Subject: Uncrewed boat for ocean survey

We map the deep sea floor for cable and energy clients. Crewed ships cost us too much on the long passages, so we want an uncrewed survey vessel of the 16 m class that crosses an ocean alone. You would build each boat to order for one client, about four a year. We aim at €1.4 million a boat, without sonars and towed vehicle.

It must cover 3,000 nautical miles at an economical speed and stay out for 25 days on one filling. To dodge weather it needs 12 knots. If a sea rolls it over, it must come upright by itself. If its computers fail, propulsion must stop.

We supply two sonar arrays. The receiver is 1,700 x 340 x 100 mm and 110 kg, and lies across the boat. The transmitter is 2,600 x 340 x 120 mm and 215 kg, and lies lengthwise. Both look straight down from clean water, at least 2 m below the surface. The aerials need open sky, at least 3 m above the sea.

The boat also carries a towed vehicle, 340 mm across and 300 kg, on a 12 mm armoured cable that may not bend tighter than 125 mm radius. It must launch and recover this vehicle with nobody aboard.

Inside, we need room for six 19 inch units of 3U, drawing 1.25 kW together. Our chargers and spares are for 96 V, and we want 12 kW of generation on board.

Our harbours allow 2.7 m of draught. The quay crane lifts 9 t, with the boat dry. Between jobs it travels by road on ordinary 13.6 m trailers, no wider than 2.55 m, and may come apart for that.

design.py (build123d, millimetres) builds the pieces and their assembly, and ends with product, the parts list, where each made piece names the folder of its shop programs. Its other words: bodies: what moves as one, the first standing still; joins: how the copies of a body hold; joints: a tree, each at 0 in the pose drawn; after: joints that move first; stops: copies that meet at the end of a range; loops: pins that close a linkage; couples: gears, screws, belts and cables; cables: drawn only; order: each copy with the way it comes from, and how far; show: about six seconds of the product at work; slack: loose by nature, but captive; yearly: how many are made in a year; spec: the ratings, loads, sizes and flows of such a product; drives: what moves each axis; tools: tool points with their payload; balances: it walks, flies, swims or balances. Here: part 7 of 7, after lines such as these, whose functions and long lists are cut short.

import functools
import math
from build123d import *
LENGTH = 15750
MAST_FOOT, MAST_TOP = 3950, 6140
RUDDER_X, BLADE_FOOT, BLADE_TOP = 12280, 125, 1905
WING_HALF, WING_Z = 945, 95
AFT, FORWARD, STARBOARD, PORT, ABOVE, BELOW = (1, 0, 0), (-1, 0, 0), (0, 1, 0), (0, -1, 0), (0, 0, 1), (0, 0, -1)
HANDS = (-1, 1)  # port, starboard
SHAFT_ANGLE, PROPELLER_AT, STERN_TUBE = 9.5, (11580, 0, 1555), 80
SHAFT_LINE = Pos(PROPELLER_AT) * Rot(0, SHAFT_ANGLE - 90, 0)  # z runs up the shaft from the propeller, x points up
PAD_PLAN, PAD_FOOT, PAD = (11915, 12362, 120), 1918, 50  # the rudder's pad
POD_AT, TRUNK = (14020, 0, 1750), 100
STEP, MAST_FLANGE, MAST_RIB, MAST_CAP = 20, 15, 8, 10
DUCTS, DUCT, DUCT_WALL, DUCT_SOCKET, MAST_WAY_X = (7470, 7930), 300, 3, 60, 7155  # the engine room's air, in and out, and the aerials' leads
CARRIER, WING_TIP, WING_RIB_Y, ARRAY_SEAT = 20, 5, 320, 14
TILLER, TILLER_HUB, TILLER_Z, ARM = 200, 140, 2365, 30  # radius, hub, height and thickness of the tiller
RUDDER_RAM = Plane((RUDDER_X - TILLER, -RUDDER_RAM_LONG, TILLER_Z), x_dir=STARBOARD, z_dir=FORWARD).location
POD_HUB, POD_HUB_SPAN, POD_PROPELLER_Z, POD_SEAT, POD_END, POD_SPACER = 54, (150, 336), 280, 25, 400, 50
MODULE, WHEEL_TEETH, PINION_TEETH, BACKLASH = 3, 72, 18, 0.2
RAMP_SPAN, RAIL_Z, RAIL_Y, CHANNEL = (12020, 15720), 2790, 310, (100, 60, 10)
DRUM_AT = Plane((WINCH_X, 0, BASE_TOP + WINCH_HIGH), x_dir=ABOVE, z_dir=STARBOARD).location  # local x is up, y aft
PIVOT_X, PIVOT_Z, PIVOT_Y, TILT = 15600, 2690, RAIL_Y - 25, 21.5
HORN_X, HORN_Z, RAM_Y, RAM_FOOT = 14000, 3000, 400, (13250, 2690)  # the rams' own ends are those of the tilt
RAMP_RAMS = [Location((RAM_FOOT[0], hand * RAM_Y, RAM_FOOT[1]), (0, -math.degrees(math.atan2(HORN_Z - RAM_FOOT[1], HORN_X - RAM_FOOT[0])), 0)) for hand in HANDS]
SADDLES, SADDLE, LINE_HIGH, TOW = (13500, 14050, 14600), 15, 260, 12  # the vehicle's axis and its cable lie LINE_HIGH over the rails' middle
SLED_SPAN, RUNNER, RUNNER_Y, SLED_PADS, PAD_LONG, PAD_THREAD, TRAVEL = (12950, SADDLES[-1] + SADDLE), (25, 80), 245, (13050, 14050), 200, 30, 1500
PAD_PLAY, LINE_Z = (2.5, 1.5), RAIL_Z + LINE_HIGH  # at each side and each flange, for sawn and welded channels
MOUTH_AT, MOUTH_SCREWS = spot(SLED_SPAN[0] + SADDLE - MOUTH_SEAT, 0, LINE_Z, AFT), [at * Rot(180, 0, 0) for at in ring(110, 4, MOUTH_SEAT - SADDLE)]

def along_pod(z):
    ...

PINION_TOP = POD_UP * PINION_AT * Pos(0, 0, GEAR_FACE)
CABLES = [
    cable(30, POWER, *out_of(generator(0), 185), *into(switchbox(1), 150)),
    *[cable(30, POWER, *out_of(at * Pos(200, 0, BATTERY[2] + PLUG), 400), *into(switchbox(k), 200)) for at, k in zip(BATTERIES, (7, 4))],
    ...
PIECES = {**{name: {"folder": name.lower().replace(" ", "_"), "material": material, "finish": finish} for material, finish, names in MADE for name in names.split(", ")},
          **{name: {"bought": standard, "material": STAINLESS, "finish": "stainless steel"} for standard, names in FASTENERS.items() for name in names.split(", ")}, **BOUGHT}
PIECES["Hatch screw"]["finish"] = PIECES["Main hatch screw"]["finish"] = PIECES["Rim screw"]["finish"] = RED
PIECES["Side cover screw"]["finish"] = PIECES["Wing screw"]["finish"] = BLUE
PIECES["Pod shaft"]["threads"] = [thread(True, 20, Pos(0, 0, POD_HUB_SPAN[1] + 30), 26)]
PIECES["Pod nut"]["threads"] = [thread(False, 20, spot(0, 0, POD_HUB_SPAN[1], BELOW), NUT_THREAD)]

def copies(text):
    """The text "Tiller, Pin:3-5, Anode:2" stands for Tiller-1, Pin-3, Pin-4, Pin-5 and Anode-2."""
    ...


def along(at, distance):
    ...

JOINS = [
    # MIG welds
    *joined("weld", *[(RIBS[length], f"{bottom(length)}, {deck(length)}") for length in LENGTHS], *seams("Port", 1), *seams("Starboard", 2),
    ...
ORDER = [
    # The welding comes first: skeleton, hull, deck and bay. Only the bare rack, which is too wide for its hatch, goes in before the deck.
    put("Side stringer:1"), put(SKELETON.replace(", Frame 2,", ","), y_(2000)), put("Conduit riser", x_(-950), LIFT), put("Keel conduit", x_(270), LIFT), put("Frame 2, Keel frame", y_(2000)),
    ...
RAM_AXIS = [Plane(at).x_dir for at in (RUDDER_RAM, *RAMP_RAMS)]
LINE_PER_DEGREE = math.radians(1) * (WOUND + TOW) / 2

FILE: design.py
product = {
    "name": "Transoceanic uncrewed surface vessel, 16 m",
    "yearly": 4,
    "balances": True,
    "pieces": PIECES,
    "bodies": {name: copies(text) if text else [] for name, text in {
        "hull": "",
        "main shaft": "Propeller shaft, Shaft key:1-2, Main propeller, Tail cone, Cone screw, Coupling, End washer, End bolt, Coupling bolt:1-4, Gearbox flange, Seal rotor, Rotor screw",
        "rudder": "Rudder stock, Seal sleeve, Foot rib, Middle rib, Head rib, Port blade skin, Starboard blade skin, Rudder key, Tiller hub, Tiller, Eye bush:3-4, Tiller screw, Sensor magnet",
        "rudder ram": "Rudder ram barrel, Pin:1, Pin nut:1", "rudder rod": "Rudder ram rod, Pin:2, Pin nut:2",
        "pod": "Pod barrel, Pod stock, Pod transit, Pod stator, Pod nose, Pod tail, O-ring:1-2, Cap screw:1-8, Pod anode, Anode screw:1-2, Outer ring:1-2, Pod seal:1-2, Wheel key, Steering wheel, Lock nut",
        "pinion": "Servo shaft, Steering pinion, Pinion washer, Pinion screw",
        "pod propeller": "Pod shaft, Pod rotor, Inner ring:1-2, Pod key, Pod spacer, Pod propeller, Pod nut",
        "drum": "Drum shaft, Drum core, Drum flange:1-2, Tow cable, Drum key, Winch hub, Hub bolt, Bearing insert:1-2, Insert screw:1-2, Slip ring rotor",
        "ramp": "Ramp rail:1-2, Ramp beam:1-2, Lift beam:1-2, Ram horn:1-2, Eye bush:9-12, Pivot lug:1-2, Pivot bush:1-2, Rail stop:1-4, Stop bolt:1-4, Sled switch, "
                "Winch base, Base screw:1-8, Winch cheek:1-2, Bearing housing:1-2, Bearing bolt:1-8, Winch gearmotor, Slip ring, Winch bolt:1-6",
        "port ram": "Ramp ram barrel:1, Pin:3, Pin nut:3", "port rod": "Ramp ram rod:1, Pin:5, Pin nut:5",
        "starboard ram": "Ramp ram barrel:2, Pin:4, Pin nut:4", "starboard rod": "Ramp ram rod:2, Pin:6, Pin nut:6",
        "sled": "Sled runner:1-2, Sled pad:1-4, Pad bolt:1-8, Sled magnet:1-2, Sled saddle:1-2, Last saddle, Sled head, Cage tube:1-4, Slide strip:1-2, Strip screw:1-2, "
                "Tow trumpet, Trumpet screw:1-6, Bell mouth, Mouth screw:1-4",
        "stopper": "Cable stopper"}.items()},
    "joins": JOINS,
    "joints": [
        {"name": "main shaft", "type": "hinge", "on": "hull", "moves": "main shaft", "at": PROPELLER_AT, "axis": along(SHAFT_LINE, 1)},
        {"name": "rudder", "type": "hinge", "on": "hull", "moves": "rudder", "at": (RUDDER_X, 0, PAD_FOOT), "axis": ABOVE, "range": [-35, 35]},
        {"name": "rudder ram", "type": "hinge", "on": "hull", "moves": "rudder ram", "at": RUDDER_RAM.position, "axis": ABOVE},
        {"name": "rudder rod", "type": "slide", "on": "rudder ram", "moves": "rudder rod", "at": RUDDER_RAM.position, "axis": RAM_AXIS[0]},
        {"name": "pod steering", "type": "hinge", "on": "hull", "moves": "pod", "at": POD_AT, "axis": ABOVE, "range": [-90, 90]},
        {"name": "pinion", "type": "hinge", "on": "hull", "moves": "pinion", "at": PINION_TOP.position, "axis": ABOVE},
        {"name": "pod propeller", "type": "hinge", "on": "pod", "moves": "pod propeller", "at": along_pod(POD_PROPELLER_Z).position, "axis": FORWARD},
        {"name": "ramp", "type": "hinge", "on": "hull", "moves": "ramp", "at": (PIVOT_X, 0, PIVOT_Z), "axis": STARBOARD, "range": [0, TILT]},
        *[joint for side, at, way in zip(("port", "starboard"), RAMP_RAMS, RAM_AXIS[1:]) for joint in (
            {"name": f"{side} ram", "type": "hinge", "on": "hull", "moves": f"{side} ram", "at": at.position, "axis": STARBOARD},
            {"name": f"{side} rod", "type": "slide", "on": f"{side} ram", "moves": f"{side} rod", "at": at.position, "axis": way})],
        # The drum turns on for 120 turns: once the sled is on its stops, the cable runs out through its bell mouth with the towed vehicle
        {"name": "winch", "type": "hinge", "on": "ramp", "moves": "drum", "at": DRUM_AT.position, "axis": STARBOARD, "range": [0, TRAVEL / LINE_PER_DEGREE], "after": {"ramp": TILT}},
        {"name": "sled", "type": "slide", "on": "ramp", "moves": "sled", "at": (SLED_SPAN[0], 0, RAIL_Z), "axis": AFT, "range": [0, TRAVEL]},
        {"name": "stopper", "type": "hinge", "on": "sled", "moves": "stopper", "at": MOUTH_AT.position, "axis": AFT, "slack": True}],  # a nipple on the tow cable
    "stops": [{"joint": "sled", "at": 0, "between": ["Sled pad-1", "Rail stop-1"]}, {"joint": "sled", "at": TRAVEL, "between": ["Sled pad-2", "Rail stop-2"]},
              {"joint": "ramp", "at": 0, "between": ["Ramp beam-1", "Ramp buffer-1"]}],
    "loops": [{"between": ["rudder rod", "rudder"], "at": (RUDDER_X - TILLER, 0, TILLER_Z), "axis": ABOVE},
              *[{"between": [f"{side} rod", "ramp"], "at": (HORN_X, hand * RAM_Y, HORN_Z), "axis": STARBOARD} for side, hand in zip(("port", "starboard"), HANDS)]],
    "couples": [{"follows": "pinion", "drive": "pod steering", "ratio": -WHEEL_TEETH / PINION_TEETH, "between": ["Steering pinion-1", "Steering wheel-1"]},
                {"follows": "sled", "drive": "winch", "ratio": LINE_PER_DEGREE, "cable": True}],
    # The brakes of the rudder and the ramp are their rams' lock valves, and the ramp has two rams side by side
    # Above 7 knots the controller limits the helm to 10 kN of side force. The engine gives 10 kN of thrust and about 14 knots; the pod alone 5 knots, at 500 rpm and 5 kW.
    "drives": [
        {"joint": "main shaft", "by": ["Engine-1", "Gearbox flange-1"], "rated": 560, "peak": 700, "speed": 11200, "brake": True},
        {"joint": "rudder", "by": ["Rudder ram barrel-1", "Rudder ram rod-1"], "rated": 2000, "peak": 2500, "speed": 7, "brake": True},
        {"joint": "pod steering", "by": ["Steering servo-1", "Servo shaft-1"], "rated": 170, "peak": 450, "speed": 60, "brake": True},
        {"joint": "pod propeller", "by": ["Pod stator-1", "Pod rotor-1"], "rated": 90, "peak": 150, "speed": 4800},
        {"joint": "ramp", "by": ["Ramp ram barrel-1", "Ramp ram rod-1"], "rated": 14000, "peak": 17500, "speed": 2, "brake": True},
        {"joint": "winch", "by": ["Winch gearmotor-1", "Winch hub-1"], "rated": 700, "peak": 1000, "speed": 172, "brake": True}],
    "tools": [{"on": "Sled saddle-2", "at": (SADDLES[1], 0, LINE_Z), "payload_kg": 300}],
    "cables": CABLES,
    "order": ORDER,
    "show": [{"move": {"main shaft": 720, "pod propeller": 720, "rudder": 30}, "seconds": 1.2},
             {"move": {"main shaft": 1440, "pod propeller": 1440, "rudder": -30, "pod steering": 80}, "seconds": 1.4},
             {"move": {"pod propeller": 2160, "rudder": 0, "pod steering": 0, "ramp": TILT}, "seconds": 1.6},
             {"move": {"pod propeller": 2880, "winch": TRAVEL / LINE_PER_DEGREE}, "seconds": 1.8}],
    "spec": {"size": [LENGTH, 2 * (WING_HALF + WING_TIP), MAST_TOP + MAST_CAP], "grams": 8000000, "volts": 96, "watts": 12000,
             "flows": [{"of": "air", "bar": 0.002, "in": (7150, 320, 5800), "out": (DUCTS[0], 0, MAST_FOOT + 60), "bore": 60},
                       {"of": "air", "bar": 0.002, "in": (DUCTS[1], 0, MAST_FOOT + 60), "out": (7770, 270, 5800), "bore": 60}]},
}
